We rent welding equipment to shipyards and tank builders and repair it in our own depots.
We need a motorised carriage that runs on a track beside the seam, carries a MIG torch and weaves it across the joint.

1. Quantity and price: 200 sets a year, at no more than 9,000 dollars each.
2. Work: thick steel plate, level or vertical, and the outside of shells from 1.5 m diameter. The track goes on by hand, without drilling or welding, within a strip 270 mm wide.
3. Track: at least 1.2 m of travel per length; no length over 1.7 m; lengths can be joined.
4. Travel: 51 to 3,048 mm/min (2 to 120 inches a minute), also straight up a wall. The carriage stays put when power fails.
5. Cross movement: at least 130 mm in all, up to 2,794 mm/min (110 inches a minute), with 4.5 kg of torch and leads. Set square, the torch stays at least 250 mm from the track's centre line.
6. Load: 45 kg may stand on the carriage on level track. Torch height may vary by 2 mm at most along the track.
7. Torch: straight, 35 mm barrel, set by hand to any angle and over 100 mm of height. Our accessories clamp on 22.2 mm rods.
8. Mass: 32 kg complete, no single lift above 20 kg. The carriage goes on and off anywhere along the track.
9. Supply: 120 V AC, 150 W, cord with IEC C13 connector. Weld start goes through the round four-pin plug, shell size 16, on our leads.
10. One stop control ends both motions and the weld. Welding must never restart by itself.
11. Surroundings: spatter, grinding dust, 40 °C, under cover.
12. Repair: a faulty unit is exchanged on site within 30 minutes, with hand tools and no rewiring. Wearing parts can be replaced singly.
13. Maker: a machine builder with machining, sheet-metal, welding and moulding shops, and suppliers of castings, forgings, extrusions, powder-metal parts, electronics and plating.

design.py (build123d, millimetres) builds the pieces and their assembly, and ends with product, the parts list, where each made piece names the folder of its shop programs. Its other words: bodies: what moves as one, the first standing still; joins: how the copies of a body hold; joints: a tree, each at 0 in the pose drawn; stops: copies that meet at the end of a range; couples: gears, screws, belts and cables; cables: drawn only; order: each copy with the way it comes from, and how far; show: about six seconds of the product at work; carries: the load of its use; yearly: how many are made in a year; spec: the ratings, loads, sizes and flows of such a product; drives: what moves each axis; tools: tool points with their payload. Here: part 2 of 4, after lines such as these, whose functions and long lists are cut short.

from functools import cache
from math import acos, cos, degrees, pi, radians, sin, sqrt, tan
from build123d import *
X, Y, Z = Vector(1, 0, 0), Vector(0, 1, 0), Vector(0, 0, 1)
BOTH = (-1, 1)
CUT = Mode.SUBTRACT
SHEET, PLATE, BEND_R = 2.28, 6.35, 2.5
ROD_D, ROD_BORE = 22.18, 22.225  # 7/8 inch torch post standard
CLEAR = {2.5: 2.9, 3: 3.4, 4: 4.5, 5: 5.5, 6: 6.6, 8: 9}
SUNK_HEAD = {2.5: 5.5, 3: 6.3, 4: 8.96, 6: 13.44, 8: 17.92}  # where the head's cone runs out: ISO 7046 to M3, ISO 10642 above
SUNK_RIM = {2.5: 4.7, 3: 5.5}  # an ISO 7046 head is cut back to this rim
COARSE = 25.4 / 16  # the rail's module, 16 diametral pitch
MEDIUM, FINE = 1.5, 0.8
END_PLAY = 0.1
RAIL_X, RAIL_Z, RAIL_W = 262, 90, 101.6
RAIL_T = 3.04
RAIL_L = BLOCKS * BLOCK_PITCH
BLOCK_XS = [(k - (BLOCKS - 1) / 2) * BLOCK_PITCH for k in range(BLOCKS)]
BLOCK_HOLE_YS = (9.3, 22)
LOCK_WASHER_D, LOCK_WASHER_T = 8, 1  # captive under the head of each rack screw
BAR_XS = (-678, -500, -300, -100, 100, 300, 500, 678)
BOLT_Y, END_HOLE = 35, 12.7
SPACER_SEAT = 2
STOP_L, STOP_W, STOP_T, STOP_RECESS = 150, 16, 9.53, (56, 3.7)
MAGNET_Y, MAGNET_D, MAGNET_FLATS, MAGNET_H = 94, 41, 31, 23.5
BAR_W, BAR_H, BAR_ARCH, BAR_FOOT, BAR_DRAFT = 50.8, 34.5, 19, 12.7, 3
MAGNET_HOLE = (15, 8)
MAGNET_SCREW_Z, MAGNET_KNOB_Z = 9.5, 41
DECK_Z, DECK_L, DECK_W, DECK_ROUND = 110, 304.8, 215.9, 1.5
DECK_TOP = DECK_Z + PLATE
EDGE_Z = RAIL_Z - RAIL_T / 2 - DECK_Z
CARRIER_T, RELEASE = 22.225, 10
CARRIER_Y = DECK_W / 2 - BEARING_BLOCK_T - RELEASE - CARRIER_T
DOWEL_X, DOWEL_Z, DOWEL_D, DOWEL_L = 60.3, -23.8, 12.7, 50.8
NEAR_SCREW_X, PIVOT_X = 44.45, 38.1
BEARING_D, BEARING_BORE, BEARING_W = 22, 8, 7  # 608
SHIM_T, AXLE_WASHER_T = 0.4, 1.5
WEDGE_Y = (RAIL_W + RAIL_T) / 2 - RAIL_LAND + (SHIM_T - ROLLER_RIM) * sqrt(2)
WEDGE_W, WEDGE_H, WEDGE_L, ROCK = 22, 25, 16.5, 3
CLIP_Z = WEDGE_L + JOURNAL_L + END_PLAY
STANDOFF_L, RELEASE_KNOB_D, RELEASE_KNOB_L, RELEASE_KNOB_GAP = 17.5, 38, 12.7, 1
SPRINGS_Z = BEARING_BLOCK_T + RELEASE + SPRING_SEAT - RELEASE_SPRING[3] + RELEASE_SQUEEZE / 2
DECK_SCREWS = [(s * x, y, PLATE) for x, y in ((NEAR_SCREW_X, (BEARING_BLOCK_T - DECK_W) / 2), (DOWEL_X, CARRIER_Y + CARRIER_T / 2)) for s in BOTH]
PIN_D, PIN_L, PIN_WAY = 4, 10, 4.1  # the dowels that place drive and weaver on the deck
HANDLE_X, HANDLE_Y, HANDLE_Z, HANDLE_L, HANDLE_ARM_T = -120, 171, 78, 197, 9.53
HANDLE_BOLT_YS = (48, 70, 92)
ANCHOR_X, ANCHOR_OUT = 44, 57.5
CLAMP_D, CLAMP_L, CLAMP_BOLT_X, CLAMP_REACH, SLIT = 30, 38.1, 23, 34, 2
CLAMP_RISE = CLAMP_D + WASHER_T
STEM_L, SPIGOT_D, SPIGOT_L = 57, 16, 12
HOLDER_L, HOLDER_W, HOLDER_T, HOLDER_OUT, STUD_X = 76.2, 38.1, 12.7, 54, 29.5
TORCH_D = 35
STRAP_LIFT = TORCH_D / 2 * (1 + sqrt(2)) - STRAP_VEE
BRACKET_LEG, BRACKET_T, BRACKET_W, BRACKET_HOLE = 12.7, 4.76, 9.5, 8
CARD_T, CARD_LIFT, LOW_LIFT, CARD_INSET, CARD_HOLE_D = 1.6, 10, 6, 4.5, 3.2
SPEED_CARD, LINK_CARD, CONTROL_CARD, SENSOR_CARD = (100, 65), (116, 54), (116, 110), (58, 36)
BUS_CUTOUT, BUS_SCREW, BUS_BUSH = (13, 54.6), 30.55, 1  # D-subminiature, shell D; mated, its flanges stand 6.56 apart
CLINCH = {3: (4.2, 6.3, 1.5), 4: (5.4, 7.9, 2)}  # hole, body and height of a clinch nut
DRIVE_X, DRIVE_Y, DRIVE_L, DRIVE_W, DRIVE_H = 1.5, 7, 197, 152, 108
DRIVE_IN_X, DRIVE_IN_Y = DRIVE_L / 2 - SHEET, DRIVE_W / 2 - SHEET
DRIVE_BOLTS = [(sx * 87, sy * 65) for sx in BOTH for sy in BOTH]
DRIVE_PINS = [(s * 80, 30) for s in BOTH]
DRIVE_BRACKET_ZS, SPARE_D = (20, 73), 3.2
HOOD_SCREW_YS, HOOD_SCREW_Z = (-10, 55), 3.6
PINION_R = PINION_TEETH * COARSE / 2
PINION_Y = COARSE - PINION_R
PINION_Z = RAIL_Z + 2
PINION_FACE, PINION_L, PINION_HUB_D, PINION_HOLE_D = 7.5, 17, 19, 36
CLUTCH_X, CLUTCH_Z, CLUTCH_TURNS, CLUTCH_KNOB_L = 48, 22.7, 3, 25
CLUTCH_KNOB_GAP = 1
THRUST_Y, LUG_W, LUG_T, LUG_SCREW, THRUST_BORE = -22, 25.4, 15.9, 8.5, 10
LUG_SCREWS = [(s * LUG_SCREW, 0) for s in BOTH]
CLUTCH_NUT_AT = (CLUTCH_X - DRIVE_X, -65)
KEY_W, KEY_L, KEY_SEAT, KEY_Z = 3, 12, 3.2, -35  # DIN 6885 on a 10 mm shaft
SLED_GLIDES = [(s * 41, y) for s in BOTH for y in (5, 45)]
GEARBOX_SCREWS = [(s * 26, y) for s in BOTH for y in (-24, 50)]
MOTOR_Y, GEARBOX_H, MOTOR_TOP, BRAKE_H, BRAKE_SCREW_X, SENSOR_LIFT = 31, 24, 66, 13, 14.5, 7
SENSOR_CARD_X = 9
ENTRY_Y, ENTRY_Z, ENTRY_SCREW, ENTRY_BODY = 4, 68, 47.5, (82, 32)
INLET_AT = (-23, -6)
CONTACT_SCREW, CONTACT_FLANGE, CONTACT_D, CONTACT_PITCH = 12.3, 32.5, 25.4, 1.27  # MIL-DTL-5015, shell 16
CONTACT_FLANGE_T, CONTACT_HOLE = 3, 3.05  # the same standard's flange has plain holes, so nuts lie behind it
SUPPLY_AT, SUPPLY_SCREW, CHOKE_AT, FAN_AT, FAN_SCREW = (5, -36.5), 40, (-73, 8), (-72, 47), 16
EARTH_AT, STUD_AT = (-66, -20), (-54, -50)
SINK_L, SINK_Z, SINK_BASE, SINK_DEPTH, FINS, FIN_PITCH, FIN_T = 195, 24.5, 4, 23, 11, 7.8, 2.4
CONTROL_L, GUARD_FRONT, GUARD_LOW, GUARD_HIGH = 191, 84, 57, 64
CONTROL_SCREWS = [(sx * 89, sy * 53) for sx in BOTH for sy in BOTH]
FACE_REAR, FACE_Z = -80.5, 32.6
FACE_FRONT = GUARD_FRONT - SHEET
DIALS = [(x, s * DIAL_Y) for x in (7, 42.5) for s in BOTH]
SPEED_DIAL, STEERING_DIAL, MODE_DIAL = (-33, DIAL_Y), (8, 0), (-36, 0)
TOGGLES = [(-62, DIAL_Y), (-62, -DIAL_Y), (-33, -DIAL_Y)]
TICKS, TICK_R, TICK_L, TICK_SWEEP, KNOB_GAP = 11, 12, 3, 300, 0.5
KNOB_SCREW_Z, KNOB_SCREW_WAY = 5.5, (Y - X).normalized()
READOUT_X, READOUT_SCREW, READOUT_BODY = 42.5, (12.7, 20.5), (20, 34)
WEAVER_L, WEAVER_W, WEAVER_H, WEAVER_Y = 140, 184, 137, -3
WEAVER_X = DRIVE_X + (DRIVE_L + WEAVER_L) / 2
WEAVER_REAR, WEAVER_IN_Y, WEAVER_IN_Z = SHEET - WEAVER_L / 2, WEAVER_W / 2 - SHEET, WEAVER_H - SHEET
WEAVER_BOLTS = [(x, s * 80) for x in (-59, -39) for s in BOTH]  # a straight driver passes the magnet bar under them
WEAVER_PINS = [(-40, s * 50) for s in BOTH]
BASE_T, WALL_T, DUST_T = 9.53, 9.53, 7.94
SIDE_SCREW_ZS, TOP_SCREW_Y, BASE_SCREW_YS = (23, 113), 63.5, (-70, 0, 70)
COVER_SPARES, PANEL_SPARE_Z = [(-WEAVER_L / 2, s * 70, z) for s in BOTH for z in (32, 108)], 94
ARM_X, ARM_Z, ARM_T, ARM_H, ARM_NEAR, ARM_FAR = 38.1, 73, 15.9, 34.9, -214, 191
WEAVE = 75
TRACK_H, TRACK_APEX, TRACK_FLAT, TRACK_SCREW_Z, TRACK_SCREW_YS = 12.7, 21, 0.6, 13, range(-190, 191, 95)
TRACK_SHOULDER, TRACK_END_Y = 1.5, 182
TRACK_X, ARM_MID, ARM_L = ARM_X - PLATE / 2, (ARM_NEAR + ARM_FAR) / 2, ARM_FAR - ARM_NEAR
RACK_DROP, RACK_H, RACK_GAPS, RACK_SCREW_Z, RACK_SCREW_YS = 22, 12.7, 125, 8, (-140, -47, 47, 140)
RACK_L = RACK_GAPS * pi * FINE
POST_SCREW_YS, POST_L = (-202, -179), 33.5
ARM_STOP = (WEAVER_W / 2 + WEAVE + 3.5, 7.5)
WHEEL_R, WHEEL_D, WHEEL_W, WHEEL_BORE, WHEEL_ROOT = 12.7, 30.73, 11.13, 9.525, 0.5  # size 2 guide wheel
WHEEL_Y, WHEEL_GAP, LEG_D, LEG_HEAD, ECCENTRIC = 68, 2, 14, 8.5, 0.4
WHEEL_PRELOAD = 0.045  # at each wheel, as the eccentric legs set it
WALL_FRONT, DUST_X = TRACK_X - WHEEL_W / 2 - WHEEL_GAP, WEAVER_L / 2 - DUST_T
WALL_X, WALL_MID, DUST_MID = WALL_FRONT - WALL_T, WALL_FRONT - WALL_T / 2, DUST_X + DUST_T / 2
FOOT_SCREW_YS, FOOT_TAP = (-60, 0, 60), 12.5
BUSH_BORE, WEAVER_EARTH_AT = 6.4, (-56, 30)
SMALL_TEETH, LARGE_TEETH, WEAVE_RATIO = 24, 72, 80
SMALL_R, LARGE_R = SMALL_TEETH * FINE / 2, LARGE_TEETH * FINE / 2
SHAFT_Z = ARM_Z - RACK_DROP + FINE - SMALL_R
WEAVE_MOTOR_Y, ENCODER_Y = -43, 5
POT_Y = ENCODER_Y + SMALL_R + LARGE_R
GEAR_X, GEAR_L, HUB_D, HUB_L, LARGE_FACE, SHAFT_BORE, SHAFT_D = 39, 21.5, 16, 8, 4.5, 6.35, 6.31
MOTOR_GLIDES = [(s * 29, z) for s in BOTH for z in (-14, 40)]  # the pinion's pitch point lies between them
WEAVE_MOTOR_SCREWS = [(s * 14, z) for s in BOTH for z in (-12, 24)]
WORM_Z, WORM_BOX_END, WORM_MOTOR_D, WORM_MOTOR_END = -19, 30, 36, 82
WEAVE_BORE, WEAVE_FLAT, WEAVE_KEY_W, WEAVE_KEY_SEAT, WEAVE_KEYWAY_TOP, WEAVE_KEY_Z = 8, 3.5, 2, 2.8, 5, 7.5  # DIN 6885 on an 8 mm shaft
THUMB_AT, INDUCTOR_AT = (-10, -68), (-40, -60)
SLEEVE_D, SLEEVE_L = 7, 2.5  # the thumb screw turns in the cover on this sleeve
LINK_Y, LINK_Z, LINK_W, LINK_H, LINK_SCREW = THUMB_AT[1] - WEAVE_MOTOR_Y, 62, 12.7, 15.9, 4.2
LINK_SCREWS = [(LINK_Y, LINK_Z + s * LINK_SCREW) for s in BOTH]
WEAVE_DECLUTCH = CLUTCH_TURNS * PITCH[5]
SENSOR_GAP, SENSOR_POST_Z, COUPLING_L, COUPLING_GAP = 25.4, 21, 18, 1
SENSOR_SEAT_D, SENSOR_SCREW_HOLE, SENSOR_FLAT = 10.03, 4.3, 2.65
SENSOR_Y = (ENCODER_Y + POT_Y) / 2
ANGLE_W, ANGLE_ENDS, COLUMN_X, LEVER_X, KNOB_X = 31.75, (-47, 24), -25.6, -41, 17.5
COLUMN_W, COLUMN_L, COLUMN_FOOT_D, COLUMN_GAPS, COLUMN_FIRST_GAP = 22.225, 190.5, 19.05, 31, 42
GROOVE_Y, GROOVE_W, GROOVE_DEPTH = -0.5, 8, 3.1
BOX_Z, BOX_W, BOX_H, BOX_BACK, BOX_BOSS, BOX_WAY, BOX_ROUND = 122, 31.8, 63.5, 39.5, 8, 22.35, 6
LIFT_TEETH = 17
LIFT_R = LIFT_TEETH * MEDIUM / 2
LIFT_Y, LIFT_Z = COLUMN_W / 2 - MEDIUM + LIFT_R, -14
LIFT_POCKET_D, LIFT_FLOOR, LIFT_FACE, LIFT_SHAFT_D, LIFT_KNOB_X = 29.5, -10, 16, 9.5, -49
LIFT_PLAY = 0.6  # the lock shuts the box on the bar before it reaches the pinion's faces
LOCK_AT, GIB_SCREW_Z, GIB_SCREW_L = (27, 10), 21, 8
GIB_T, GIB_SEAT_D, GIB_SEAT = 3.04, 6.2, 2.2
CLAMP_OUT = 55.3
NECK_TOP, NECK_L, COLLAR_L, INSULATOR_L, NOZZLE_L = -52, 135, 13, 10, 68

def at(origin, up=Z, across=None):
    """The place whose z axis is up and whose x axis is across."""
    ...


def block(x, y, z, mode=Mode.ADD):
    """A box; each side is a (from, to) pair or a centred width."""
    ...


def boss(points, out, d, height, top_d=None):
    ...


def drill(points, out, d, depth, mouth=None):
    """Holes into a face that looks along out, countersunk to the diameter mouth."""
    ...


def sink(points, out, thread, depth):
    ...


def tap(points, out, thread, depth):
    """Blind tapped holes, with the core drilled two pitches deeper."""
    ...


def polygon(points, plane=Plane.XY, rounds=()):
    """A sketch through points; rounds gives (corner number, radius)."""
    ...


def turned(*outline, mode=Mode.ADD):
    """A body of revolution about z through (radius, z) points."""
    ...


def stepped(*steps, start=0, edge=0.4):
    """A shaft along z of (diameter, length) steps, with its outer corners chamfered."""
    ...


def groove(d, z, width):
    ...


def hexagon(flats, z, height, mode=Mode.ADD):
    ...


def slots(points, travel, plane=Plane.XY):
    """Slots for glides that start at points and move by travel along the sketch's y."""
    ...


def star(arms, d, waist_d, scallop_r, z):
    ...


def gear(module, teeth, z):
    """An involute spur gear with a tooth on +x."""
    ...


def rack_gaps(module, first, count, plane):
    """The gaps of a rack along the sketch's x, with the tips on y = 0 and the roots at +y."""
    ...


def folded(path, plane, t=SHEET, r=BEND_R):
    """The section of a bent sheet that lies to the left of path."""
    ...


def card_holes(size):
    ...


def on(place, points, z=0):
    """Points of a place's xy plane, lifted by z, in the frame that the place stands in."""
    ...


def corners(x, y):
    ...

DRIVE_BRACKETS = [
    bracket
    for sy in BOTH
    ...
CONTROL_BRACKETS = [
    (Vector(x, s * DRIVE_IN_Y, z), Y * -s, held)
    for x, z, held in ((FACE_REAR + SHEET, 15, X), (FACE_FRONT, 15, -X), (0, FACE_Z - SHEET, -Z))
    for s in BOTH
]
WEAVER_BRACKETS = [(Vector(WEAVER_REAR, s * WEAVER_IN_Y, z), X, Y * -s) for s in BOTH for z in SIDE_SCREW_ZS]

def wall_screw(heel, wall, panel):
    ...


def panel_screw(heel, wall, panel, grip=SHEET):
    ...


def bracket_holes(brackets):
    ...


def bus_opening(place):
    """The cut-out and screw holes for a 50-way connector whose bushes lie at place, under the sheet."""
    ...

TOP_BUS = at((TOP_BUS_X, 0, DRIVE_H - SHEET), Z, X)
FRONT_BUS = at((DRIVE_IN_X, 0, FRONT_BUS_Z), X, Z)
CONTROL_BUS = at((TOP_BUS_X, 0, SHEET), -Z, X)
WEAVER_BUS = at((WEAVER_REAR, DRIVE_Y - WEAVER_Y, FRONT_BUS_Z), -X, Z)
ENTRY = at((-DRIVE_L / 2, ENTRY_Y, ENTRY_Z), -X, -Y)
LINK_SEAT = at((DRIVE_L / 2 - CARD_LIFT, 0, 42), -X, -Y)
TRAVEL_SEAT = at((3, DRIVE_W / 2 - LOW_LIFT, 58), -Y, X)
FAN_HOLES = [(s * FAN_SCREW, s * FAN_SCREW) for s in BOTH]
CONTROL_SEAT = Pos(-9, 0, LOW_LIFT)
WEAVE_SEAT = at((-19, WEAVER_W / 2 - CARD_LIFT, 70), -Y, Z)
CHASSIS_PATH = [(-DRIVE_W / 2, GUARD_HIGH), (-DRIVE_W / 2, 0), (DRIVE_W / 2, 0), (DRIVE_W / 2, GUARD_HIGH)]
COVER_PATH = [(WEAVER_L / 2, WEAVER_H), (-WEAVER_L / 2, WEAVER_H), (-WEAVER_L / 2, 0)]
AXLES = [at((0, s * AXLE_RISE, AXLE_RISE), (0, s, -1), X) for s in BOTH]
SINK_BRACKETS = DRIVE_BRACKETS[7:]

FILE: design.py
def make_supply():
    with BuildPart() as supply:
        block(102, 47, (-31, 0))
        drill([(s * SUPPLY_SCREW, 0, 0) for s in BOTH], Z, 3, 7)
    return supply.part


@cache
def make_choke():
    with BuildPart() as choke:
        stepped((32, 20), edge=1.5)
        drill([(0, 0, 0)], -Z, 4, 8)
    return choke.part


def make_fan():
    with BuildPart() as fan:
        block(40, 40, (0, 10))
        drill([(0, 0, 10)], Z, 37, 10)
        boss([(0, 0, 0)], Z, 20, 9)
        block(38, 2, (0, 2))
        with Locations((0, 0, 5.5)), PolarLocations(13.5, 7):
            Box(8, 8, 0.8, rotation=(35, 0, 0))
        drill(on(Pos(), FAN_HOLES, 10), Z, CLEAR[3], 10)
    return fan.part


def make_power_entry():
    """IEC 60320 C14 inlet with switch, fuse drawer, filter and a retainer for the cord."""
    with BuildPart() as entry:
        block(108, 38, (0, 3))
        chamfer(entry.edges().filter_by(Axis.Z), 11)
        fillet(entry.edges().filter_by(Axis.Z), 6)
        block(*ENTRY_BODY, (-42, 0))
        block((-39, -7), 36, (3, 6))
        block((0, 39), 26, (3, 5.5))
        block((5, 34), (-1, 8), (4.5, 6), CUT)
        for y in (-5, -9):
            block((5, 34), (y - 0.6, y + 0.6), (5, 6), CUT)
        block((-33, -13), (8, 16), (6, 8))
        block((-39, -6), (5, 19), (3, 12))
        block((-36, -10), (7, 17), (8, 12), CUT)
        block((-8.5, -6), 36, (3, 12))
        boss([(-5, s * 16, 3) for s in BOTH], Z, 7, 10)
        with Locations(INLET_AT):
            block(23, 16, (-10, 6), CUT)
        sink([(s * ENTRY_SCREW, 0, 3) for s in BOTH], Z, 3, 3)
    return entry.part


def make_mains_cord():
    """IEC 60320 C13 connector, cord and NEMA 5-15 plug."""
    sag = 9
    with BuildPart() as cord:
        block(23, 16, (-10, 6))
        block(27, 21, (6, 18))
        block(21, 17, (18, 26))
        for k in range(4):
            block(15 - k, 14 - k, (27 + 3.5 * k, 29.5 + 3.5 * k))
        boss([(0, 0, 25)], (0, -sag, 120), 8.5, 122)
        for z, size in ((149, (13, 12)), (166, (25, 18)), (186, (26, 21))):
            with BuildSketch(Plane((0, -sag, z))):
                RectangleRounded(*size, 3)
        loft(ruled=True)
        with Locations((0, -sag)):
            block(19, 14, (145, 149))
            for s in BOTH:
                block((s * 5.6, s * 7.1), (-6.4, 0), (186, 202))
            boss([(0, 6.5, 186)], Z, 4.8, 20)
    return cord.part


def make_contact_socket():
    with BuildPart() as socket:
        block(CONTACT_FLANGE, CONTACT_FLANGE, (-CONTACT_FLANGE_T, 0))
        stepped((20, 12), (CONTACT_D, 16), start=-12)
        drill(on(Pos(), corners(CONTACT_SCREW, CONTACT_SCREW)), Z, CONTACT_HOLE, CONTACT_FLANGE_T)
    return socket.part


def make_contact_plug():
    """Elbow plug with coupling ring, cable clamp and sleeve."""
    reach = 42
    with BuildPart() as plug:
        stepped((33, 13), (27, 7), start=7, edge=1)
        with BuildSketch(Plane.XY.offset(27)):
            Circle(12)
        revolve(axis=Axis((0, reach - 27, 27), -X), revolution_arc=90)
        boss([(0, reach - 27, reach)], Y, 27, 10)
        with Locations(at((0, reach - 22, reach), Y)), PolarLocations(14.5, 8):
            Cylinder(2, 10, mode=CUT)
        boss([(0, 25, reach)], Y, 19, 9)
        block(30, (27, 34), (reach - 5, reach + 5))
        boss([(s * 11.5, 30.5, reach - 7) for s in BOTH], Z, 5, 14)
        boss([(0, 34, reach)], Y, 9.5, 46)
        drill([(0, 80, reach)], Y, 6.5, 30)
        drill([(0, 0, 7)], -Z, CONTACT_D, 9)
    return plug.part


@cache
def make_bus_connector(plug):
    """50-way D-subminiature on two threaded bushes, whose faces are z = 0."""
    with BuildPart() as connector:
        with Locations((0, 0, -BUS_BUSH)):
            block(15.4, 66.9, (-0.9, 0))
            block(12, 54, (-10, 0))
            if plug:
                block(11.9, 53.6, (0, 5.9))
                block(11.1, 52.8, (0, 5.9), CUT)
            else:
                block(10.75, 52.4, (0, 6.1))
        boss([(0, s * BUS_SCREW, 0) for s in BOTH], -Z, 5.5, 5)
        drill([(0, s * BUS_SCREW, 0) for s in BOTH], Z, 2.5, 5)
    return connector.part


def card(size):
    with BuildPart() as board:
        block(*size, (0, CARD_T))
        drill(on(Pos(), card_holes(size), CARD_T), Z, CARD_HOLE_D, CARD_T)
    return board.part


def make_travel_card():
    return card(SPEED_CARD)


def make_weave_card():
    return card(SPEED_CARD)


def make_interconnect_card():
    return card(LINK_CARD)


def make_control_card():
    return card(CONTROL_CARD)


def make_sensor_card():
    """The motor's axis passes through its origin."""
    with BuildPart() as board:
        with Locations((SENSOR_CARD_X, 0)):
            block(*SENSOR_CARD, (0, CARD_T))
        drill([(s * BRAKE_SCREW_X, 0, CARD_T) for s in BOTH], Z, CARD_HOLE_D, CARD_T)
    return board.part


# ---------------------------------------------------------------- control


def make_control_chassis():
    """Floor and both guard walls."""
    rear, flat = -CONTROL_L / 2, DRIVE_IN_Y - BEND_R
    side = [(rear, 0), (GUARD_FRONT, 0), (GUARD_FRONT, GUARD_HIGH), (rear, GUARD_LOW)]
    with BuildPart() as chassis:
        extrude(folded(CHASSIS_PATH, Plane.YZ), CONTROL_L / 2, both=True)
        extrude(polygon(side, Plane.XZ, [(2, 2), (3, 4)]), DRIVE_W, both=True, mode=Mode.INTERSECT)
        block((GUARD_FRONT, CONTROL_L / 2), 2 * flat - 5, (0, SHEET))
        bracket_holes(CONTROL_BRACKETS)
        bus_opening(CONTROL_BUS)
        drill([(68, DRIVE_W / 2, 53)], Y, 5.2, DRIVE_W)
        drill(on(Pos(), CONTROL_SCREWS), -Z, CLEAR[4], SHEET)
        drill(on(CONTROL_SEAT, card_holes(CONTROL_CARD), -LOW_LIFT), -Z, 4.2, SHEET)
    return chassis.part


def end_plate(top):
    with BuildPart() as plate:
        block((0, SHEET), 2 * DRIVE_IN_Y - 0.4, (SHEET, top))
        chamfer(plate.edges().filter_by(Axis.X).group_by(Axis.Z)[0], BEND_R)
        drill([(0, s * (DRIVE_IN_Y - BRACKET_HOLE), CONTROL_BRACKETS[0][0].Z) for s in BOTH], -X, CLEAR[4], SHEET)
    return plate.part


def make_control_rear_plate():
    return end_plate(FACE_Z - SHEET)


def make_control_front_plate():
    return end_plate(GUARD_HIGH - 1)


def make_control_face():
    """Its top is z = 0; the dials' ticks are engraved."""
    with BuildPart() as face:
        block((FACE_REAR, FACE_FRONT - 0.2), 2 * DRIVE_IN_Y - 0.4, (-SHEET, 0))
        drill(on(Pos(), [*DIALS, SPEED_DIAL, STEERING_DIAL, MODE_DIAL, *TOGGLES]), Z, 7.3, SHEET)
        drill([(0, s * (DRIVE_IN_Y - BRACKET_HOLE), 0) for s in BOTH], Z, CLEAR[4], SHEET)
        with Locations((READOUT_X, 0)):
            Box(READOUT_BODY[0] + 0.6, READOUT_BODY[1] + 0.6, 2 * SHEET, mode=CUT)
        drill(on(Pos(READOUT_X, 0), corners(*READOUT_SCREW)), Z, CLEAR[2.5], SHEET)
        with BuildSketch():
            with Locations(*DIALS, SPEED_DIAL), PolarLocations(TICK_R, TICKS, -TICK_SWEEP / 2, TICK_SWEEP, endpoint=True):
                Rectangle(TICK_L, 0.2)
        extrude(amount=-0.3, mode=CUT)
    return face.part


@cache
def make_dial(d, depth):
    """A potentiometer or rotary switch under the panel, whose underside is z = 0."""
    with BuildPart() as dial:
        stepped((d, depth), (7, 5), (6, 9), start=-depth, edge=0.3)
    return dial.part


@cache
def make_toggle():
    with BuildPart() as toggle:
        block(13, 12, (-10, 0))
        stepped((7, 7), (3, 10), edge=0.3)
    return toggle.part


@cache
def make_boot():
    with BuildPart() as boot:
        turned((3.5, 0), (9.5, 0), (9.5, 3), (6.5, 4), (6, 8), (4, 10), (3.8, 19), (2.2, 21.5), (0, 22), (0, 15), (1.5, 15), (1.5, 5.5), (3.5, 5.5))
    return boot.part


def knob_seat():
    drill([(0, 0, 0)], -Z, 13, 2.6)
    drill([(0, 0, 0)], -Z, 6.03, 14 - SHEET - KNOB_GAP)
    drill([(0, 0, KNOB_SCREW_Z)], -KNOB_SCREW_WAY, 3, 20)


@cache
def make_dial_knob():
    with BuildPart() as knob:
        turned((0, 0), (9, 0), (9, 3), (6.7, 7), (6, 21), (5, 22), (0, 22))
        with Locations((0, 0, 15)), PolarLocations(6.8, 10):
            Cylinder(0.9, 15, mode=CUT)
        block((1, 6), 0.6, (21.6, 22), CUT)  # index
        knob_seat()
    return knob.part


def make_speed_knob():
    with BuildPart() as knob:
        stepped((19, 14), edge=0.8)
        extrude(polygon([(-2.5, 8.5), (2.5, 8.5), (0, 13)], Plane.XY.offset(2)), 11, dir=Z)
        knob_seat()
    return knob.part


def make_steering_knob():
    with BuildPart() as knob:
        stepped((32, 16), edge=0.8)
        block((9, 16), 0.8, (15.6, 16), CUT)  # index
        knob_seat()
    return knob.part


def make_pointer_knob():
    with BuildPart() as knob:
        boss([(0, 0, 0)], Z, 19, 8, 17)
        extrude(polygon([(-13, -3.5), (8, -3.5), (18, 0), (8, 3.5), (-13, 3.5)]), 15)
        extrude(polygon([(7, 15), (18, 3), (18, 15)], Plane.XZ), 5, both=True, mode=CUT)
        knob_seat()
    return knob.part


def make_readout():
    with BuildPart() as readout:
        block(32, 48, (0, 3))
        block(*READOUT_BODY, (-11, 0))
        block(16, 30, (1.5, 3), CUT)
        drill(on(Pos(), corners(*READOUT_SCREW), 3), Z, CLEAR[2.5], 3)
    return readout.part


def make_lens():
    with BuildPart() as lens:
        block(16, 30, (1.5, 2.5))
    return lens.part


# ---------------------------------------------------------------- weaver

WHEELS = [(sy * WHEEL_Y, ARM_Z + sz * (TRACK_APEX + WHEEL_R - WHEEL_PRELOAD)) for sz in BOTH for sy in BOTH]
WHEEL_BOLTS = [(y + ECCENTRIC * (z > ARM_Z), z) for y, z in WHEELS]
FOOT_SCREWS = [(x, y) for x in (WALL_MID, DUST_MID) for y in FOOT_SCREW_YS]
SENSOR_POSTS = [(SENSOR_Y, SHAFT_Z + s * SENSOR_POST_Z) for s in BOTH]


def make_weaver_base():
    """Carries mounting plate, dust plate and the cover's rear wall"""
    with BuildPart() as base:
        block((WEAVER_REAR, WEAVER_L / 2), 2 * WEAVER_IN_Y, (0, BASE_T))
        drill(on(Pos(), WEAVER_BOLTS), -Z, 5, BASE_T)
        drill(on(Pos(), WEAVER_PINS), -Z, PIN_D - 0.03, BASE_T)
        drill([(*WEAVER_EARTH_AT, 0)], -Z, 4, BASE_T)
        drill(on(Pos(), FOOT_SCREWS), -Z, CLEAR[4], BASE_T)
        tap([(WEAVER_REAR, y, BASE_T / 2) for y in BASE_SCREW_YS], -X, 3, 7)
    return base.part


def make_mounting_plate():
    """The wall that carries wheels, motor and sensors"""
    front = at((WALL_FRONT, 0, 0), X, Y)
    with BuildPart() as wall:
        block((WALL_X, WALL_FRONT), 2 * WEAVER_IN_Y, (BASE_T, WEAVER_IN_Z))
        drill(on(front, [(WEAVE_MOTOR_Y, SHAFT_Z - WEAVE_DECLUTCH / 2)]), X, 20, WALL_T)
        drill(on(front, [(ENCODER_Y, SHAFT_Z), (POT_Y, SHAFT_Z)]), X, 10, WALL_T, 11)
        drill(on(front, WHEEL_BOLTS), X, 5, WALL_T)
        drill(on(front, SENSOR_POSTS) + on(front * Pos(WEAVE_MOTOR_Y, SHAFT_Z), MOTOR_GLIDES), X, 4, WALL_T)
        tap([(WALL_MID, y, BASE_T) for y in FOOT_SCREW_YS], -Z, 4, FOOT_TAP)
        tap([(WALL_MID, s * TOP_SCREW_Y, WEAVER_IN_Z) for s in BOTH], Z, 4, 7.5)
        for s in BOTH:
            tap([(WALL_MID, s * WEAVER_IN_Y, z) for z in SIDE_SCREW_ZS], Y * s, 4, 7.5)
    return wall.part


def make_dust_plate():
    with BuildPart() as plate:
        block((0, DUST_T), 2 * WEAVER_IN_Y, (BASE_T, WEAVER_IN_Z))
        tap([(DUST_T / 2, y, BASE_T) for y in FOOT_SCREW_YS], -Z, 4, FOOT_TAP)
        for s in BOTH:
            tap([(DUST_T / 2, s * WEAVER_IN_Y, z) for z in SIDE_SCREW_ZS], Y * s, 4, 7.5)
    return plate.part


def make_weaver_cover():
    """Top and rear wall."""
    with BuildPart() as cover:
        extrude(folded(COVER_PATH, Plane.XZ), WEAVER_IN_Y, both=True)
        bracket_holes(WEAVER_BRACKETS)
        bus_opening(WEAVER_BUS)
        drill(on(Pos(), [(WALL_MID, -TOP_SCREW_Y), (WALL_MID, TOP_SCREW_Y), INDUCTOR_AT], WEAVER_H), Z, CLEAR[4], SHEET)
        drill([(*THUMB_AT, WEAVER_H)], Z, SLEEVE_D + 0.3, SHEET)
        drill(COVER_SPARES, -X, SPARE_D, SHEET)
        sink([(-WEAVER_L / 2, y, BASE_T / 2) for y in BASE_SCREW_YS], -X, 3, SHEET)
    return cover.part


SIDE_SCREWS = [(x, z) for x in (WEAVER_REAR + BRACKET_HOLE, WALL_MID, DUST_MID) for z in SIDE_SCREW_ZS]


def weaver_panel(side):
    faces = (side * WEAVER_IN_Y, side * WEAVER_W / 2)
    outline = [(-WEAVER_L / 2, 0), (WEAVER_L / 2, 0), (WEAVER_L / 2, WEAVER_H), (-WEAVER_L / 2, WEAVER_H)]
    extrude(polygon(outline, Plane.XZ.offset(-faces[0]), [(2, SHEET), (3, BEND_R + SHEET)]), SHEET, dir=Y * side)
    block((ARM_X - PLATE - 2.5, ARM_X + ARM_T + 1.5), faces, (ARM_Z - RACK_DROP - 1.5, ARM_Z + TRACK_APEX + 1.5), CUT)
    drill([(DUST_MID, faces[1], PANEL_SPARE_Z)], Y * side, SPARE_D, SHEET)
    drill([(x, faces[1], z) for x, z in SIDE_SCREWS], Y * side, CLEAR[4], SHEET)


def make_weaver_near_panel():
    with BuildPart() as panel:
        weaver_panel(-1)
    return panel.part


def make_weaver_far_panel():
    with BuildPart() as panel:
        weaver_panel(1)
        drill(on(WEAVE_SEAT, card_holes(SPEED_CARD), -CARD_LIFT), Y, 4.2, SHEET)
    return panel.part


def make_motor_plate():
    """Slides down on its glides to take the weave pinion out of the rack"""
    with BuildPart() as plate:
        block(74, (-22, 72), (0, PLATE))
        fillet(plate.edges().filter_by(Axis.Z), 4)
        extrude(slots(MOTOR_GLIDES, WEAVE_DECLUTCH), PLATE, mode=CUT)
        drill([(0, 0, 0)], -Z, 14, PLATE, 15)
        sink(on(Pos(), WEAVE_MOTOR_SCREWS + LINK_SCREWS, PLATE), Z, 3, PLATE)
    return plate.part


def make_clutch_link():
    """Reaches from the motor plate to the thumb screw, whose axis is z"""
    reach = WALL_X - PLATE - THUMB_AT[0]
    with BuildPart() as link:
        block((-7, reach), LINK_W, LINK_H)
        drill([(0, 0, LINK_H / 2)], Z, 5, LINK_H)
        tap([(reach, 0, s * LINK_SCREW) for s in BOTH], X, 3, 7)
    return link.part


def make_thumb_screw():
    with BuildPart() as screw:
        stepped((5, 44), (11, 3), (8, 7), (16, 5), start=-44, edge=0.45)
    return screw.part


@cache
def make_v_wheel():
    """The outer ring of a guide wheel, which runs on two rows of balls"""
    rim, half, root = WHEEL_D / 2, WHEEL_W / 2, WHEEL_ROOT
    lip = rim - WHEEL_R
    with BuildPart() as wheel:
        turned((0, -half), (rim, -half), (rim, -lip), (WHEEL_R + root, -root), (WHEEL_R + root, root), (rim, lip), (rim, half), (0, half))
        drill([(0, 0, half)], Z, LEG_D + 1.04, WHEEL_W)
    return wheel.part


def leg(offset):
    """Passes through wheel and spacer."""
    stepped((WHEEL_BORE - 0.03, WHEEL_GAP + WHEEL_W - 0.3), (LEG_D, LEG_HEAD), start=0.3, edge=0.3)
    drill([(offset, 0, 0)], -Z, 5.1, WHEEL_GAP + WHEEL_W + LEG_HEAD)


@cache
def make_fixed_leg():
    with BuildPart() as fixed:
        leg(0)
    return fixed.part


@cache
def make_adjustable_leg():
    """Eccentric, with flats for a 7/16 inch wrench on its head, in front of the wheel."""
    head = WHEEL_GAP + WHEEL_W
    with BuildPart() as eccentric:
        leg(ECCENTRIC)
        for s in BOTH:
            block(LEG_D, (s * 5.5, s * LEG_D), (head, head + LEG_HEAD), CUT)
    return eccentric.part


def make_cross_arm():
    """The origin is on the face that carries the tracks, at mid-height, in the middle of the box."""
    with BuildPart() as arm:
        block((0, ARM_T), (ARM_NEAR, ARM_FAR), ARM_H)
        block((-TRACK_SHOULDER, 0), (ARM_NEAR, ARM_FAR), 2 * (TRACK_APEX - TRACK_H))  # the tracks' backs lie against it
        block((ARM_T - PLATE, ARM_T), (ARM_NEAR, ARM_FAR), (-RACK_DROP, RACK_H - RACK_DROP), CUT)
        tap([(0, ARM_MID + y, TRACK_SCREW_Z) for y in TRACK_SCREW_YS], -X, 3, 7)
        drill([(0, ARM_MID + y, -TRACK_SCREW_Z) for y in TRACK_SCREW_YS], -X, 3, ARM_T)
        drill([(0, y, RACK_SCREW_Z - RACK_DROP) for y in RACK_SCREW_YS], -X, 3, ARM_T)
        drill([(ARM_T, y, 0) for near in POST_SCREW_YS for y in (near, 2 * ARM_MID - near)], X, CLEAR[6], ARM_T + TRACK_SHOULDER)
        tap([(ARM_T, *ARM_STOP)], X, 4, 9.5)
    return arm.part


@cache
def make_track():
    """Its V edge points along +z, with the apex at z = 0."""
    half = PLATE / 2
    section = [(-half, -TRACK_H), (half, -TRACK_H), (half, -half), (TRACK_FLAT, -TRACK_FLAT), (-TRACK_FLAT, -TRACK_FLAT), (-half, -half)]
    with BuildPart() as track:
        extrude(polygon(section, Plane.XZ), ARM_L / 2, both=True)
        sink([(-half, y, TRACK_SCREW_Z - TRACK_APEX) for y in TRACK_SCREW_YS], -X, 3, PLATE)
        drill([(-half, s * TRACK_END_Y, TRACK_SCREW_Z - TRACK_APEX) for s in BOTH], -X, 3, PLATE)
    return track.part


def make_arm_rack():
    """The tips of its teeth lie on z = 0 and point down"""
    with BuildPart() as rack:
        block((0, PLATE), RACK_L, (0, RACK_H))
        extrude(rack_gaps(FINE, (pi * FINE - RACK_L) / 2, RACK_GAPS, Plane.YZ), PLATE, mode=CUT)
        sink([(PLATE, y, RACK_SCREW_Z) for y in RACK_SCREW_YS], X, 3, PLATE)
    return rack.part


def make_post():
    """z = 0 is the end of the cross arm; the half-round tang lies on the arm's front face."""
    tang = -WEAVER_W / 2 - WEAVE - ARM_NEAR
    with BuildPart() as post:
        stepped((ROD_D, POST_L + tang), start=-POST_L, edge=0.6)
        block((-ROD_D, 0), 2 * ROD_D, (0, tang), CUT)
        drill([(0, 0, y - ARM_NEAR) for y in POST_SCREW_YS], -X, 6, ROD_D)
    return post.part


def fine_gear(teeth, face, bore):
    stepped((HUB_D, GEAR_L - 1))
    extrude(gear(FINE, teeth, GEAR_L - face), face)
    drill([(0, 0, 0)], -Z, bore, GEAR_L, bore + 0.8)
    drill([(-HUB_D / 2, 0, HUB_L / 2)], -X, 4, HUB_D / 2)


def make_weave_pinion():
    with BuildPart() as pinion:
        fine_gear(SMALL_TEETH, GEAR_L - HUB_L, WEAVE_BORE)
        block((0, WEAVE_KEYWAY_TOP), WEAVE_KEY_W, (0, GEAR_L), CUT)
    return pinion.part


def make_encoder_pinion():
    with BuildPart() as pinion:
        fine_gear(SMALL_TEETH, GEAR_L - HUB_L, SHAFT_BORE)
    return pinion.part


def make_pot_gear():
    with BuildPart() as wheel:
        fine_gear(LARGE_TEETH, LARGE_FACE, SHAFT_BORE)
    return wheel.part


@cache
def make_flange_bearing():
    with BuildPart() as bush:
        stepped((10.04, WALL_T), (13, GEAR_X - END_PLAY - WALL_FRONT))
        drill([(0, 0, 0)], -Z, BUSH_BORE, GEAR_X - WALL_X, BUSH_BORE + 0.6)
    return bush.part


@cache
def make_sensor_shaft():
    """The gear's set screw bears on its flat. z = 0 lies in the rear face of the mounting plate"""
    hub = GEAR_X - WALL_X
    with BuildPart() as shaft:
        stepped((SHAFT_D, hub + GEAR_L + 8.5), start=-8.5)
        block((-SHAFT_D, -SENSOR_FLAT), SHAFT_D, (hub + 0.5, hub + HUB_L), CUT)
    return shaft.part


@cache
def make_sensor_spacer():
    with BuildPart() as spacer:
        stepped((9, SENSOR_GAP))
        drill([(0, 0, SENSOR_GAP)], Z, SENSOR_SCREW_HOLE, SENSOR_GAP)
    return spacer.part


def make_sensor_bracket():
    with BuildPart() as bracket:
        block(56, 54, (-SHEET, 0))
        chamfer(bracket.edges().filter_by(Axis.Z), 16)
        drill([(y - SENSOR_Y, 0, 0) for y in (ENCODER_Y, POT_Y)], Z, SENSOR_SEAT_D, SHEET)
        drill([(0, s * SENSOR_POST_Z, 0) for s in BOTH], Z, SENSOR_SCREW_HOLE, SHEET)
    return bracket.part


@cache
def make_sensor_case():
    with BuildPart() as case:
        stepped((22, 15), (10, 7), start=-15)
        drill([(0, 0, 7)], Z, SHAFT_BORE, 17)
    return case.part


def make_weave_gearmotor():
    """Flat gearbox of a worm and a spur stage, with its motor lying in line."""
    with BuildPart() as case:
        block(40, (-18, WORM_BOX_END), (2 * WORM_Z, 0))
        fillet(case.edges().filter_by(Axis.Z).group_by(Axis.Y)[0], 4)
        boss([(0, WORM_BOX_END, WORM_Z)], Y, WORM_MOTOR_D, WORM_MOTOR_END - WORM_BOX_END)
        boss([(0, 0, 0)], Z, 13.96, 24)
        drill([(0, 0, 24)], Z, WEAVE_BORE + 0.02, 54)
        drill([(0, 0, WORM_Z + 5)], Z, 31, 10)
        drill([(0, WORM_MOTOR_END - 2, WORM_Z)], Y, 8.04, WORM_MOTOR_END - 16)
        drill([(0, WORM_MOTOR_END - 8, WORM_Z)], Y, 25, 36)
        drill(on(Pos(), WEAVE_MOTOR_SCREWS), Z, 3, 7)
    return case.part


def make_weave_shaft():
    hub = GEAR_X - WALL_X + PLATE
    with BuildPart() as shaft:
        stepped((WEAVE_BORE - 0.02, 6), (30, 8), (WEAVE_BORE - 0.02, hub + GEAR_L - WORM_Z - 4), start=WORM_Z - 10)
        block((-WEAVE_BORE, -WEAVE_FLAT), WEAVE_BORE, (hub, hub + HUB_L), CUT)
        block((WEAVE_KEY_SEAT, WEAVE_BORE), WEAVE_KEY_W, (hub + WEAVE_KEY_Z, hub + WEAVE_KEY_Z + KEY_L), CUT)
    return shaft.part


def make_weave_armature():
    with BuildPart() as armature:
        stepped((8, 23.5), (24, 34), (8, 6.5), start=15.5)
    return armature.part


# ---------------------------------------------------------------- torch mount


def make_angle_clamp():
    """Grips the post along y and the height rack along z."""
    half = ANGLE_W / 2
    with BuildPart() as clamp:
        block(ANGLE_ENDS, ANGLE_W, ANGLE_W)
        drill([(0, half, 0)], Y, ROD_BORE, ANGLE_W, ROD_BORE + 1)
        drill([(COLUMN_X, 0, half)], Z, COLUMN_FOOT_D, ANGLE_W, COLUMN_FOOT_D + 1)
        drill([(LEVER_X, -half, 0)], -Y, CLEAR[6], half)
        drill([(LEVER_X, half, 0)], Y, 6, half)
        drill([(KNOB_X, 0, -half)], -Z, CLEAR[6], half)
        tap([(KNOB_X, 0, 0)], -Z, 6, 11)
        drill([(COLUMN_X, -half, 0)], -Y, 4, half)
        block((0, ANGLE_ENDS[1]), ANGLE_W, SLIT, CUT)
        block((ANGLE_ENDS[0], COLUMN_X), SLIT, ANGLE_W, CUT)
    return clamp.part


def make_height_rack():
    """A square bar with teeth on its back, a gib groove in each side and a round foot."""
    half = COLUMN_W / 2
    with BuildPart() as column:
        stepped((COLUMN_FOOT_D - 0.05, ANGLE_W + 1), edge=0.6)
        groove(16, ANGLE_W / 2 - 2.1, 4.2)  # takes the retaining screw
        groove(16, ANGLE_W - 4.5, 4.5)  # run-out for the grooves' cutter
        block(COLUMN_W, COLUMN_W, (ANGLE_W, COLUMN_L))
        for s in BOTH:
            block((s * (half - GROOVE_DEPTH), s * half), (GROOVE_Y - GROOVE_W / 2, GROOVE_Y + GROOVE_W / 2), (ANGLE_W, COLUMN_L), CUT)
        back = Plane(origin=(0, half, 0), x_dir=Z, z_dir=X)
        extrude(rack_gaps(MEDIUM, COLUMN_FIRST_GAP, COLUMN_GAPS, back), half, both=True, mode=CUT)
    return column.part

def make_rack_box():
    """Slides on the height rack; its slit back is drawn shut by the lock lever."""
    half = BOX_W / 2
    with BuildPart() as box:
        block(BOX_W, (-half, BOX_BACK), BOX_H)
        fillet(box.edges().filter_by(Axis.X).group_by(Axis.Y)[-1], BOX_ROUND)
        boss([(0, -half, 0)], -Y, 26, BOX_BOSS)
        drill([(0, -half - BOX_BOSS, 0)], -Y, SPIGOT_D, half + BOX_BOSS, SPIGOT_D + 1.2)
        block(BOX_WAY, BOX_WAY, BOX_H, CUT)
        drill([(half, LIFT_Y, LIFT_Z)], X, LIFT_POCKET_D, half - LIFT_FLOOR, LIFT_POCKET_D + 0.8)
        drill([(half, LIFT_Y, LIFT_Z)], X, LIFT_SHAFT_D, BOX_W)
        drill([(-half, *LOCK_AT)], -X, CLEAR[5], half)
        drill([(half, *LOCK_AT)], X, 5, half)
        drill([(-half, GROOVE_Y, s * GIB_SCREW_Z) for s in BOTH], -X, 5, half)
        block(SLIT, (0, BOX_BACK), BOX_H, CUT)
    return box.part


def make_gib():
    """Lies in the rack's groove. Two screws press it on through the disc springs in its seats, so that the unlocked box stays put."""
    with BuildPart() as gib:
        block(BOX_H, GROOVE_W - 0.2, (0, GIB_T))
        drill([(s * GIB_SCREW_Z, 0, GIB_T) for s in BOTH], Z, GIB_SEAT_D, GIB_SEAT)
    return gib.part


def make_height_pinion():
    """Cut on its shaft; z = 0 is the face toward the knob."""
    reach = LIFT_FLOOR + LIFT_PLAY / 2 - LIFT_KNOB_X + 20
    with BuildPart() as pinion:
        stepped((LIFT_SHAFT_D - 0.05, reach + LIFT_FACE + 9), start=-reach)
        extrude(gear(MEDIUM, LIFT_TEETH, 0), LIFT_FACE)
    return pinion.part


def make_pinion_cap():
    """Shuts the pinion's pocket and bears its short journal"""
    length = BOX_W / 2 - BOX_WAY / 2 - 0.2
    with BuildPart() as cap:
        stepped((LIFT_POCKET_D + 0.05, length), (16, BOX_W / 2 - LIFT_FLOOR - LIFT_FACE - LIFT_PLAY - length))
        drill([(0, 0, 0)], -Z, LIFT_SHAFT_D, BOX_W)
    return cap.part


@cache
def make_cross_knob(hub, stud=0):
    with BuildPart() as knob:
        boss([(0, 0, 0)], Z, 19, hub)
        extrude(star(4, 52, 26, 15, hub), 13)
        if stud:
            boss([(0, 0, 0)], -Z, 6, stud)
        else:
            drill([(0, 0, 0)], -Z, 8, hub + 13)
    return knob.part


def make_height_knob():
    with BuildPart() as knob:
        stepped((25, 26), edge=1.5)
        extrude(star(5, 62, 30, 11, 24), 12)
        drill([(0, 0, 0)], -Z, LIFT_SHAFT_D, 20)
        fillet(knob.faces().sort_by(Axis.Z)[-1].edges(), 1.2)
        drill([(12.5, 0, 8)], X, 4, 12.5)
    return knob.part


def make_lever(hub_d, hub_l, reach, thread, stud):
    """An adjustable clamping lever that points along +x."""
    rise = reach * tan(radians(12))
    with BuildPart() as lever:
        stepped((thread, stud), (0.75 * hub_d, 5), (hub_d, hub_l - 5), start=-stud, edge=0.6)
        for x, z, size in ((0, hub_l - 0.4 * hub_d, (0.7, 0.6)), (0.85 * reach, hub_l - 5 + 0.85 * rise, (0.5, 0.35))):
            with BuildSketch(Plane(origin=(x, 0, z), x_dir=Y, z_dir=X)):
                RectangleRounded(size[0] * hub_d, size[1] * hub_d, 1.5)
        loft()
        with BuildSketch(Plane(origin=(0.84 * reach, 0, hub_l - 6.5 + 0.85 * rise), x_dir=Y, z_dir=X)):
            RectangleRounded(0.55 * hub_d, 0.65 * hub_d, 1.5)
        extrude(amount=0.16 * reach)
        boss([(0, 0, hub_l)], Z, 0.55 * hub_d, 1)
        hexagon(3, hub_l - 2, 3, CUT)
    return lever.part


def make_torch_barrel():
    """The torch's axis is z, and z = 0 the middle of its holder."""
    with BuildPart() as barrel:
        stepped((TORCH_D, 130), start=NECK_TOP, edge=1)
        drill([(0, 0, 78)], Z, 28, 40)
        drill([(0, -TORCH_D / 2, -38)], -Y, 4, 3)
    return barrel.part


def make_torch_nozzle():
    with BuildPart() as nozzle:
        turned((0, 0), (13, 0), (13, -48), (10, -NOZZLE_L), (8, -NOZZLE_L), (10, -30), (3, -30), (3, 2 - NOZZLE_L), (0, 2 - NOZZLE_L))
    return nozzle.part


# ---------------------------------------------------------------- standard parts


@cache
def make_ring(d, bore, height):
    """Washers, shims, bearing rings, sleeves and plain rods."""
    with BuildPart() as ring:
        boss([(0, 0, 0)], Z, d, height)
        if bore:
            drill([(0, 0, height)], Z, bore, height)
    return ring.part


@cache
def make_pin(d, length):
    with BuildPart() as pin:
        stepped((d, length), edge=d / 10)
    return pin.part


def shank(d, length, *head):
    turned((0, -length), (0.4 * d, -length), (d / 2, 0.1 * d - length), *head)


@cache
def make_cap_screw(d, length):
    head, key = {3: (5.5, 2.5), 4: (7, 3), 5: (8.5, 4), 6: (10, 5), 8: (13, 6)}[d]
    with BuildPart() as screw:
        shank(d, length, (d / 2, 0), (head / 2, 0), (head / 2, 0.9 * d), (0.45 * head, d), (0, d))
        hexagon(key, 0.45 * d, d, CUT)
    return screw.part


@cache
def make_button_screw(length):
    """With its captive conical washer, which is drawn pressed flat and bears on z = 0."""
    seat = LOCK_WASHER_T
    with BuildPart() as screw:
        shank(4, length - seat, (2, seat), (3.8, seat), (3.6, seat + 0.8), (1.8, seat + 2.2), (0, seat + 2.2))
        boss([(0, 0, 0)], Z, LOCK_WASHER_D, seat)
        hexagon(2.5, seat + 0.9, 2, CUT)
    return screw.part


@cache
def make_pan_screw(d, length):
    head, height = {2.5: (5, 1.5), 3: (5.6, 1.8), 4: (8, 2.4)}[d]
    with BuildPart() as screw:
        shank(d, length, (d / 2, 0), (head / 2, 0), (head / 2, height), (0, height))
        fillet(screw.edges().sort_by(Axis.Z)[-1], height / 2)
        block(head, 0.3 * d, (height / 2, height), CUT)
    return screw.part


@cache
def make_sunk_screw(d, length):
    with BuildPart() as screw:
        shank(d, length, (d / 2, (d - SUNK_HEAD[d]) / 2), (SUNK_HEAD[d] / 2, 0), (0, 0))
        if d > 3:
            hexagon(0.625 * d, -0.44 * d, d, CUT)
        else:
            Cylinder(SUNK_RIM[d] / 2, 2 * length, mode=Mode.INTERSECT)
            block(0.8 * d, 0.6, 2, CUT)
            block(0.6, 0.8 * d, 2, CUT)
    return screw.part


@cache
def make_hex_bolt(d, length):
    flats, height = {5: (8, 3.5), 6: (10, 4), 8: (13, 5.3)}[d]
    with BuildPart() as bolt:
        hexagon(flats, 0, height)
        turned((flats / 2, height), (flats, height), (flats, height - flats / 3), mode=CUT)
        shank(d, length, (d / 2, 0), (0, 0))
    return bolt.part


@cache
def make_set_screw(d, length):
    with BuildPart() as screw:
        shank(d, length, (d / 2, 0), (0, 0))
        hexagon(d / 2, -0.4 * d, d, CUT)
    return screw.part


@cache
def make_nut(d, flats, height, collar=0):
    with BuildPart() as nut:
        hexagon(flats, 0, height)
        if collar:
            boss([(0, 0, height)], Z, flats - 0.5, collar)
        drill([(0, 0, 0)], -Z, d, height + collar)
    return nut.part


@cache
def make_clinch_nut(d):
    hole, body, height = CLINCH[d]
    with BuildPart() as nut:
        turned((d / 2, -0.9), (hole / 2, -0.9), (hole / 2, 0), (body / 2, 0), (body / 2, height), (d / 2, height))
    return nut.part


@cache
def make_wing_nut():
    with BuildPart() as nut:
        boss([(0, 0, 0)], Z, 12, 7.8, 9.6)
        for s in BOTH:
            wing = [(s * 4, 2.8), (s * 5.5, 2.8), (s * 15, 11), (s * 15, 15.6), (s * 9, 15.6), (s * 4, 7.8)]
            extrude(polygon(wing, Plane.XZ, [(3, 3)]), 1.2, both=True)
        drill([(0, 0, 0)], -Z, 6, 16)
    return nut.part


@cache
def make_clip(groove_d, d, t):
    with BuildPart() as clip:
        add(make_ring(d, groove_d, t))
        block(groove_d - 1.5, (0, d / 2), (0, t), CUT)
    return clip.part


@cache
def make_disc_spring(d, bore, t, height):
    """Its rim lies on z = 0. Drawn at its free height, it reaches into what it presses on."""
    with BuildPart() as spring:
        turned((d / 2, 0), (d / 2, t), (bore / 2, height), (bore / 2, height - t))
    return spring.part


# ---------------------------------------------------------------- places


def mesh(offset, module, radius):
    """Turns a pinion so that a tooth stands in the rack's gap that lies offset along its y."""
    pitch = pi * module
    return degrees(((offset + pitch / 2) % pitch - pitch / 2) / radius)


def over(place, points, z=0):
    return [place * Pos(x, y, z) for x, y in points]


def under(place, points, z=0):
    return [place * at((x, y, z), -Z) for x, y in points]


RAIL = Pos(RAIL_X, 0, RAIL_Z)
SPLICE = RAIL * Pos(RAIL_L / 2, 0, -RAIL_T)
END_STOPS = [RAIL * Pos(END_HOLE - RAIL_L / 2, 0, -RAIL_T), SPLICE * Pos(-END_HOLE, 0, -SHEET)]
STOP_HOLES = [(0, s * BOLT_Y) for s in BOTH]
MAGNETS = [Pos(RAIL_X + x, 0, 0) * Rot(0, 0, turn) * Pos(0, -MAGNET_Y, 0) for x in BAR_XS for turn in (0, 180)]
CARRIAGE = Pos(0, 0, DECK_Z)
CARRIERS = [CARRIAGE * Rot(0, 0, turn) * Pos(0, CARRIER_Y, EDGE_Z) for turn in (180, 0)]
WEDGES = [CARRIAGE * at((sx * PIVOT_X, sy * WEDGE_Y, EDGE_Z), Y * sy, X * sy) for sy in BOTH for sx in BOTH]
ROLLERS = [wedge * axle for wedge in WEDGES for axle in AXLES]
RELEASE_AXIS = CARRIAGE * at((0, -DECK_W / 2, DOWEL_Z), Y, Z)
RELEASE_KNOB = RELEASE_AXIS * at((0, 0, -RELEASE_KNOB_GAP), -Z, X)
HANDLE = Pos(HANDLE_X, 0, DECK_TOP)

DRIVE = Pos(DRIVE_X, DRIVE_Y, DECK_TOP)
SLED = Pos(0, PINION_Y, DECK_TOP + PLATE)
TRAVEL_TURN = Rot(0, 0, 90 + mesh(-RAIL_X, COARSE, PINION_R))
TRAVEL_PINION = Pos(0, PINION_Y, PINION_Z) * TRAVEL_TURN
PINION_SCREW = TRAVEL_PINION * at((-PINION_HUB_D / 2, 0, PINION_L - 4.5), -X)
GEARBOX = SLED * Pos(0, 0, PLATE)
BRAKE = GEARBOX * Pos(0, MOTOR_Y, MOTOR_TOP)
KEY = GEARBOX * TRAVEL_TURN * Pos(KEY_SEAT, 0, KEY_Z)
STUD = DRIVE * at((*STUD_AT, DRIVE_H), -Z)
SENSOR_SEAT = BRAKE * at((0, 0, BRAKE_H + SENSOR_LIFT + CARD_T), -Z, X)
CLUTCH_AXIS = DRIVE * at((CLUTCH_X - DRIVE_X, -DRIVE_IN_Y, CLUTCH_Z), Y, X)
CLUTCH_KNOB = CLUTCH_AXIS * at((0, 0, -SHEET - CLUTCH_KNOB_GAP), -Z, X)
SUPPLY = DRIVE * Pos(*SUPPLY_AT, DRIVE_H - SHEET)
CONTROL = DRIVE * Pos(0, 0, DRIVE_H)
FACE = CONTROL * Pos(0, 0, FACE_Z)
KNOBS = over(FACE, [*DIALS, SPEED_DIAL, STEERING_DIAL], KNOB_GAP) + [FACE * Pos(*MODE_DIAL, KNOB_GAP) * Rot(0, 0, 200)]

WEAVER = Pos(WEAVER_X, WEAVER_Y, DECK_TOP)
EARTHS = [DRIVE * Pos(*EARTH_AT, PLATE), WEAVER * Pos(*WEAVER_EARTH_AT, BASE_T), STUD * Pos(0, 0, SHEET)]
WALL = WEAVER * at((WALL_X, 0, 0), X, Y)
MOTOR_PLATE = WALL * Pos(WEAVE_MOTOR_Y, SHAFT_Z, -PLATE)
WORM = MOTOR_PLATE * at((0, 0, WORM_Z), Y)
THUMB = WEAVER * Pos(*THUMB_AT, WEAVER_H)
SENSORS = [(ENCODER_Y, SHAFT_Z), (POT_Y, SHAFT_Z)]
GEAR_TURNS = [mesh(y, FINE, SMALL_R) for y in (WEAVE_MOTOR_Y, ENCODER_Y)]
GEAR_TURNS.append((180 - GEAR_TURNS[1] * SMALL_TEETH) / LARGE_TEETH)
GEARS = [WEAVER * at((GEAR_X, y, SHAFT_Z), X, Z) * Rot(0, 0, turn) for y, turn in zip((WEAVE_MOTOR_Y, ENCODER_Y, POT_Y), GEAR_TURNS)]
WEAVE_KEY = GEARS[0] * Pos(WEAVE_KEY_SEAT, 0, WEAVE_KEY_Z)
ARM = WEAVER * Pos(ARM_X, 0, ARM_Z)

ANGLE = ARM * Pos(ARM_T, ARM_NEAR - POST_L + ANGLE_W / 2, 0)
COLUMN = ANGLE * Pos(COLUMN_X, 0, -ANGLE_W / 2)
BOX = ANGLE * Pos(COLUMN_X, 0, BOX_Z)
LIFT_TURN = Rot(0, 0, mesh(ANGLE_W / 2 + BOX_Z + LIFT_Z - COLUMN_FIRST_GAP, MEDIUM, LIFT_R))
LIFT = BOX * at((LIFT_FLOOR + LIFT_PLAY / 2, LIFT_Y, LIFT_Z), X, -Y) * LIFT_TURN
LIFT_KNOB = BOX * at((LIFT_KNOB_X, LIFT_Y, LIFT_Z), -X, Z)
GIB = BOX * at((GROOVE_DEPTH - COLUMN_W / 2, GROOVE_Y, 0), -X, Z)
GIB_SEATS = over(GIB, [(s * GIB_SCREW_Z, 0) for s in BOTH], GIB_T - GIB_SEAT)
# Each pair of swivel clamps and its holder: first the torch's, then the cable anchor's
SWIVELS = [BOX * Pos(0, -CLAMP_OUT, 0), HANDLE * Pos(ANCHOR_X, HANDLE_Y, HANDLE_Z) * Rot(-7, 0, 0) * Rot(0, 0, 90)]
HOLDERS = [SWIVELS[0] * at((0, -HOLDER_OUT, CLAMP_RISE), -Y, X), SWIVELS[1] * at((0, ANCHOR_OUT, CLAMP_RISE), Y, Z)]
STRAPS = [HOLDERS[0] * Pos(0, 0, STRAP_LIFT), HOLDERS[1]]
TORCH = HOLDERS[0] * at((0, 0, TORCH_D / 2), Y, X)
NOZZLE = TORCH * Pos(0, 0, NECK_TOP - NECK_L - COLLAR_L - INSULATOR_L)

BRACKETS = [(module, b) for module, group in ((DRIVE, DRIVE_BRACKETS), (CONTROL, CONTROL_BRACKETS), (WEAVER, WEAVER_BRACKETS)) for b in group]
BUSES = [DRIVE * TOP_BUS, DRIVE * FRONT_BUS, CONTROL * CONTROL_BUS, WEAVER * WEAVER_BUS]
CARDS = [(DRIVE * LINK_SEAT, LINK_CARD), (WEAVER * WEAVE_SEAT, SPEED_CARD), (DRIVE * TRAVEL_SEAT, SPEED_CARD), (CONTROL * CONTROL_SEAT, CONTROL_CARD)]
RAIL_BOLTS = [(x, s * BOLT_Y) for x in BAR_XS for s in BOTH]

# Every copy of each piece that there are several of
PLACES = {
    "Rack block": over(RAIL, [(x, 0) for x in BLOCK_XS]),
    "Rack screw": under(RAIL, [(x, y) for x in BLOCK_XS for y in BLOCK_HOLE_YS], -RAIL_T),
    "Splice washer": over(SPLICE, corners(END_HOLE, BOLT_Y), RAIL_T),
    "Splice nut": under(END_STOPS[1], STOP_HOLES, -STOP_T) + under(SPLICE, corners(END_HOLE, BOLT_Y)[2:], -SHEET) + under(END_STOPS[0], STOP_HOLES, -STOP_T),
    "End stop": END_STOPS,
    "Magnet bar": [Pos(RAIL_X + x, 0, MAGNET_H) for x in BAR_XS],
    "Rail spacer": over(RAIL, RAIL_BOLTS, MAGNET_H + BAR_H - SPACER_SEAT - RAIL_Z),
    "Rail bolt": over(RAIL, RAIL_BOLTS),
    "Magnet": MAGNETS,
    "Magnet knob": [p * Pos(0, 0, MAGNET_KNOB_Z) for p in MAGNETS],
    "Magnet screw": [p * Pos(s * MAGNET_HOLE[0], s * MAGNET_HOLE[1], MAGNET_H + MAGNET_SCREW_Z) for p in MAGNETS for s in BOTH],
    "Deck screw": [CARRIAGE * Pos(p) for p in DECK_SCREWS],
    "Dowel": [CARRIAGE * at((s * DOWEL_X, -DECK_W / 2, DOWEL_Z), Y) for s in BOTH],
    "Release spring": [RELEASE_AXIS * at((0, 0, SPRINGS_Z), Z * s) for s in BOTH],
    "Wheel block": WEDGES,
    "Journal bush": [p * Pos(0, 0, WEDGE_L) for p in WEDGES],
    "Journal clip": [p * Pos(0, 0, CLIP_Z) for p in WEDGES],
    "Roller shim": ROLLERS,
    "Roller race": [p * Pos(0, 0, SHIM_T) for p in ROLLERS],
    "Roller": [p * Pos(0, 0, SHIM_T) for p in ROLLERS],
    "Axle washer": [p * Pos(0, 0, SHIM_T + BEARING_W) for p in ROLLERS],
    "Roller bolt": [p * Pos(0, 0, SHIM_T + BEARING_W + AXLE_WASHER_T) for p in ROLLERS],
    "Standoff": [CARRIAGE * at((PIVOT_X, -DECK_W / 2, DOWEL_Z), -Y), CARRIAGE * at((0, CARRIER_Y + CARRIER_T, DOWEL_Z), Y)],
    "Handle bolt": under(CARRIAGE, [(HANDLE_X + HANDLE_ARM_T / 2, y) for y in HANDLE_BOLT_YS]),
    "Module bolt": under(DRIVE, DRIVE_BOLTS, -PLATE) + under(WEAVER, WEAVER_BOLTS, -PLATE),
    "Module dowel": under(DRIVE, DRIVE_PINS, PLATE) + under(WEAVER, WEAVER_PINS, PLATE),
    "Bracket": [module * at(heel, wall.cross(panel), wall) for module, (heel, wall, panel) in BRACKETS],
    "Bracket screw": [module * at(*wall_screw(*b)) for module, b in BRACKETS],
    "Panel screw": [module * at(*panel_screw(*b)) for module, b in BRACKETS[:7] + BRACKETS[10:16]],
    "Sink screw": [DRIVE * at(*panel_screw(*b, SHEET + SINK_BASE - 0.5)) for b in SINK_BRACKETS],
    "Hood screw": [DRIVE * at((s * DRIVE_L / 2, y, HOOD_SCREW_Z), X * s) for s in BOTH for y in HOOD_SCREW_YS],
    "Glide": over(SLED, SLED_GLIDES) + under(MOTOR_PLATE, MOTOR_GLIDES, PLATE),
    "Sled screw": under(SLED, GEARBOX_SCREWS) + under(SLED * Pos(CLUTCH_X, THRUST_Y), LUG_SCREWS),
    "Lug screw": under(DRIVE * Pos(*CLUTCH_NUT_AT), LUG_SCREWS),
    "Earth lug": EARTHS,
    "Earth screw": [p * Pos(0, 0, 0.8) for p in EARTHS[:2]],
    "Entry nut": under(DRIVE * ENTRY, [(s * ENTRY_SCREW, 0) for s in BOTH], -SHEET),
    "Control nut": under(CONTROL, CONTROL_SCREWS, -SHEET),
    "Readout nut": under(FACE * Pos(READOUT_X, 0), corners(*READOUT_SCREW), -SHEET),
    "Card spacer": over(BRAKE, [(s * BRAKE_SCREW_X, 0) for s in BOTH], BRAKE_H),
    "Brake screw": over(BRAKE, [(s * BRAKE_SCREW_X, 0) for s in BOTH], BRAKE_H + SENSOR_LIFT + CARD_T),
    "Supply screw": over(SUPPLY, [(s * SUPPLY_SCREW, 0) for s in BOTH], SHEET),
    "Entry screw": over(DRIVE * ENTRY, [(s * ENTRY_SCREW, 0) for s in BOTH], 3),
